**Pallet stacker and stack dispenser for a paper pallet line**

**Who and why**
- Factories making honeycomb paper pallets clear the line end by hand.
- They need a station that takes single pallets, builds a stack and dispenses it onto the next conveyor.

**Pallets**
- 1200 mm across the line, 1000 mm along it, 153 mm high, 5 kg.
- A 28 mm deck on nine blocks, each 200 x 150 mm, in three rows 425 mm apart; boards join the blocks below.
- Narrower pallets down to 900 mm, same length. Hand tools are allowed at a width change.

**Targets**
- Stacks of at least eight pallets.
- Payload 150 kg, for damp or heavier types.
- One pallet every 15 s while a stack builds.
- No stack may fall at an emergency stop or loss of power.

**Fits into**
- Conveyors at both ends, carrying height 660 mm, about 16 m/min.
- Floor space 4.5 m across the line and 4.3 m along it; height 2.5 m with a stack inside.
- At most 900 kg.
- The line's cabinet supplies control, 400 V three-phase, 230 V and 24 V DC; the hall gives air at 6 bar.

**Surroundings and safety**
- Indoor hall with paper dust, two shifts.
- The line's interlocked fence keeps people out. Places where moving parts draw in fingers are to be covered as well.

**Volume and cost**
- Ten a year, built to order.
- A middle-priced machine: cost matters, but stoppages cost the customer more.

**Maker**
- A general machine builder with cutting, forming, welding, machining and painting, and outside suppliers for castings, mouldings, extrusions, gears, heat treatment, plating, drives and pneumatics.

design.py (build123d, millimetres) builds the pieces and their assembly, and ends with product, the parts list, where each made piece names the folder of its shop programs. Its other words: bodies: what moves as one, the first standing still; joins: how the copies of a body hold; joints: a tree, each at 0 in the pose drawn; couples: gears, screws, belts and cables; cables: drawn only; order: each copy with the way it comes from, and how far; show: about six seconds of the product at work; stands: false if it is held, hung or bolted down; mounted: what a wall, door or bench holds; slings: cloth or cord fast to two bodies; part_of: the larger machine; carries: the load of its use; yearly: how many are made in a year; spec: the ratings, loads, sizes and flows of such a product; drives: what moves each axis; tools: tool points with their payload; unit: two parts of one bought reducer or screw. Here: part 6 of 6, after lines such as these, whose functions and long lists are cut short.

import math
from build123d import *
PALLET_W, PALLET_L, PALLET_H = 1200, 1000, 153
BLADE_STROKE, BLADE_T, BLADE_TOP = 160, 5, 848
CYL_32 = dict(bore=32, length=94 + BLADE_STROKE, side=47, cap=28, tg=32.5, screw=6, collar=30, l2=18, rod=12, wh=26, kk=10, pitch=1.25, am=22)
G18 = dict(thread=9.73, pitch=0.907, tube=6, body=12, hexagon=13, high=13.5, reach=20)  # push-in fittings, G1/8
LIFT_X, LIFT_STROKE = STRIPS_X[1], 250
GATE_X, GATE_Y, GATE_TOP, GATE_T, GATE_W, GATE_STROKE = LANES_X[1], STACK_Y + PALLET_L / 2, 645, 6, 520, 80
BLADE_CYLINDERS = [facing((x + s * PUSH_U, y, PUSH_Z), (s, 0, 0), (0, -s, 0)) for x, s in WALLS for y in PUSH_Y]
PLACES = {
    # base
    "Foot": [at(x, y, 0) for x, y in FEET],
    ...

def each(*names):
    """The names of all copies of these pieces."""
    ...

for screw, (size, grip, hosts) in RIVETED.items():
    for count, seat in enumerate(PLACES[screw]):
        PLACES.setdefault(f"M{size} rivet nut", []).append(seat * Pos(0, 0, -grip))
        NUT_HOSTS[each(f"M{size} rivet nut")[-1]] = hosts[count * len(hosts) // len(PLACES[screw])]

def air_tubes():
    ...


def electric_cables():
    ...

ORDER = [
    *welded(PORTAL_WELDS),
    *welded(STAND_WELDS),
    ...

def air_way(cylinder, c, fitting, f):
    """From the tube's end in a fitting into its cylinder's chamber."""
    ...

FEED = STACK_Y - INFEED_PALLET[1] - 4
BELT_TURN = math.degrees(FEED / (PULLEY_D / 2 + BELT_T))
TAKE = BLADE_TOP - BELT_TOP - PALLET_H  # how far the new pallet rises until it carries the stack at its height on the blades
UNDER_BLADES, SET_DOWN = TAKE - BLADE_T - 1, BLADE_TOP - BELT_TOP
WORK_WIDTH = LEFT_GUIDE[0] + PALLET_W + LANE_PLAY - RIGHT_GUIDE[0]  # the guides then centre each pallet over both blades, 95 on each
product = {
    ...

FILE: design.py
    # The machine works inside the line's interlocked fence, which keeps hands from blades, lift and wall.
    # Supplies, all switched and fused in the line's cabinet:
    #   400 V 3~, 0.8 A, from the inverter with safe torque off: belt motor, screened 4G1.5 + 2 x 0.75 for its thermal protector,
    #     by the 10-pole line plug and the terminal box.
    #   230 V 3~ from two servo drives with safe torque off: lift motor 4.8 A (6.5 A peak) with its 24 V brake, width motor 1.6 A
    #     (4.8 A peak). Each has a screened 4G1.5 + 2 x 0.5 and, for its absolute encoder, a screened 6 x 0.25, unbroken to their M23 sockets.
    #   24 V DC, 2 A, by the 40-pole signal plug and 34 x 0.5, of which 29 cores are used: supply 4, inputs 13, coils 6, stop circuit 4, interlock 2.
    #     Inputs: left blade's two switches and the stack eye (straight to the box); two lift switches, two gate switches, pallet, exit
    #     and outrigger eyes and infeed sensor (first sensor hub); right blade's two switches (second hub, through the energy chain).
    #     While the outrigger eye sees its prong, the controller keeps the width within 55 of its widest.
    #     Coils: five on the valve island (multipole cable), and the dump valve (a cable of its own, fed by the safety relay).
    #   Earth: from the line plug to the box's earth bar, and by 2.5 mm2 to the portal's own screw and on through the energy chain to the side frame; to the motors in their cables.
    #   Stop circuit, two channels to the safety relay: the stop stations at the infeed and at the rear, and the next station through the duct.
    #     A trip takes the torque off all three motors, lets the lift's spring brake close, and vents the air.
    #   Air, 6 bar: coupler, service unit, valve island; 6 mm tubes to blades and gate. The exhaust throttles are set so that both blades let go together.
    #     After a trip the dump valve's soft start takes 4 s to reach 3 bar before it opens fully, so that a blade left in mid-stroke creeps to its end.
    #   All that crosses the width slide rolls in the energy chain and is of a grade for it: the right blade's two polyurethane tubes, the extra-fine stranded earth lead and the second hub's cable.
    "cables": air_tubes() + electric_cables(),
    "order": ORDER,
    "show": [
        {"move": {"width": WORK_WIDTH, "gate": GATE_STROKE}, "seconds": 0.9},
        {"move": {"belts": BELT_TURN, "new pallet": FEED}, "seconds": 1.7},
        {"move": {"lift": UNDER_BLADES}, "seconds": 0.4},
        {"move": {"left blade": BLADE_STROKE, "right blade": BLADE_STROKE, "gate": 0}, "seconds": 0.8},
        {"move": {"lift": LIFT_STROKE, "stack": LIFT_STROKE - TAKE}, "seconds": 1.4},
        {"move": {"left blade": 0, "right blade": 0}, "seconds": 0.8},
        {"move": {"lift": SET_DOWN, "stack": PALLET_H}, "seconds": 0.5},
    ],
    "carries": [{"on": ["Left blade-1", "Right blade-1"], "newtons": 1500}, {"on": each("Lift table", "Outrigger"), "newtons": 1500}, {"on": each("Lift table"), "newtons": 1500}],
    "stands": False,  # it is anchored to the floor
    "mounted": each("Foot", "Long foot", "Small foot", "Lift foot", "Stand foot", "Anchor", "Long anchor"),  # the anchors are drawn only above the concrete
    "spec": {
        "grams": 680000,
        "flows": [air_way(BLADE_CYLINDERS[0], CYL_32, PLACES["Blade elbow"][1], G18)],
    },
}
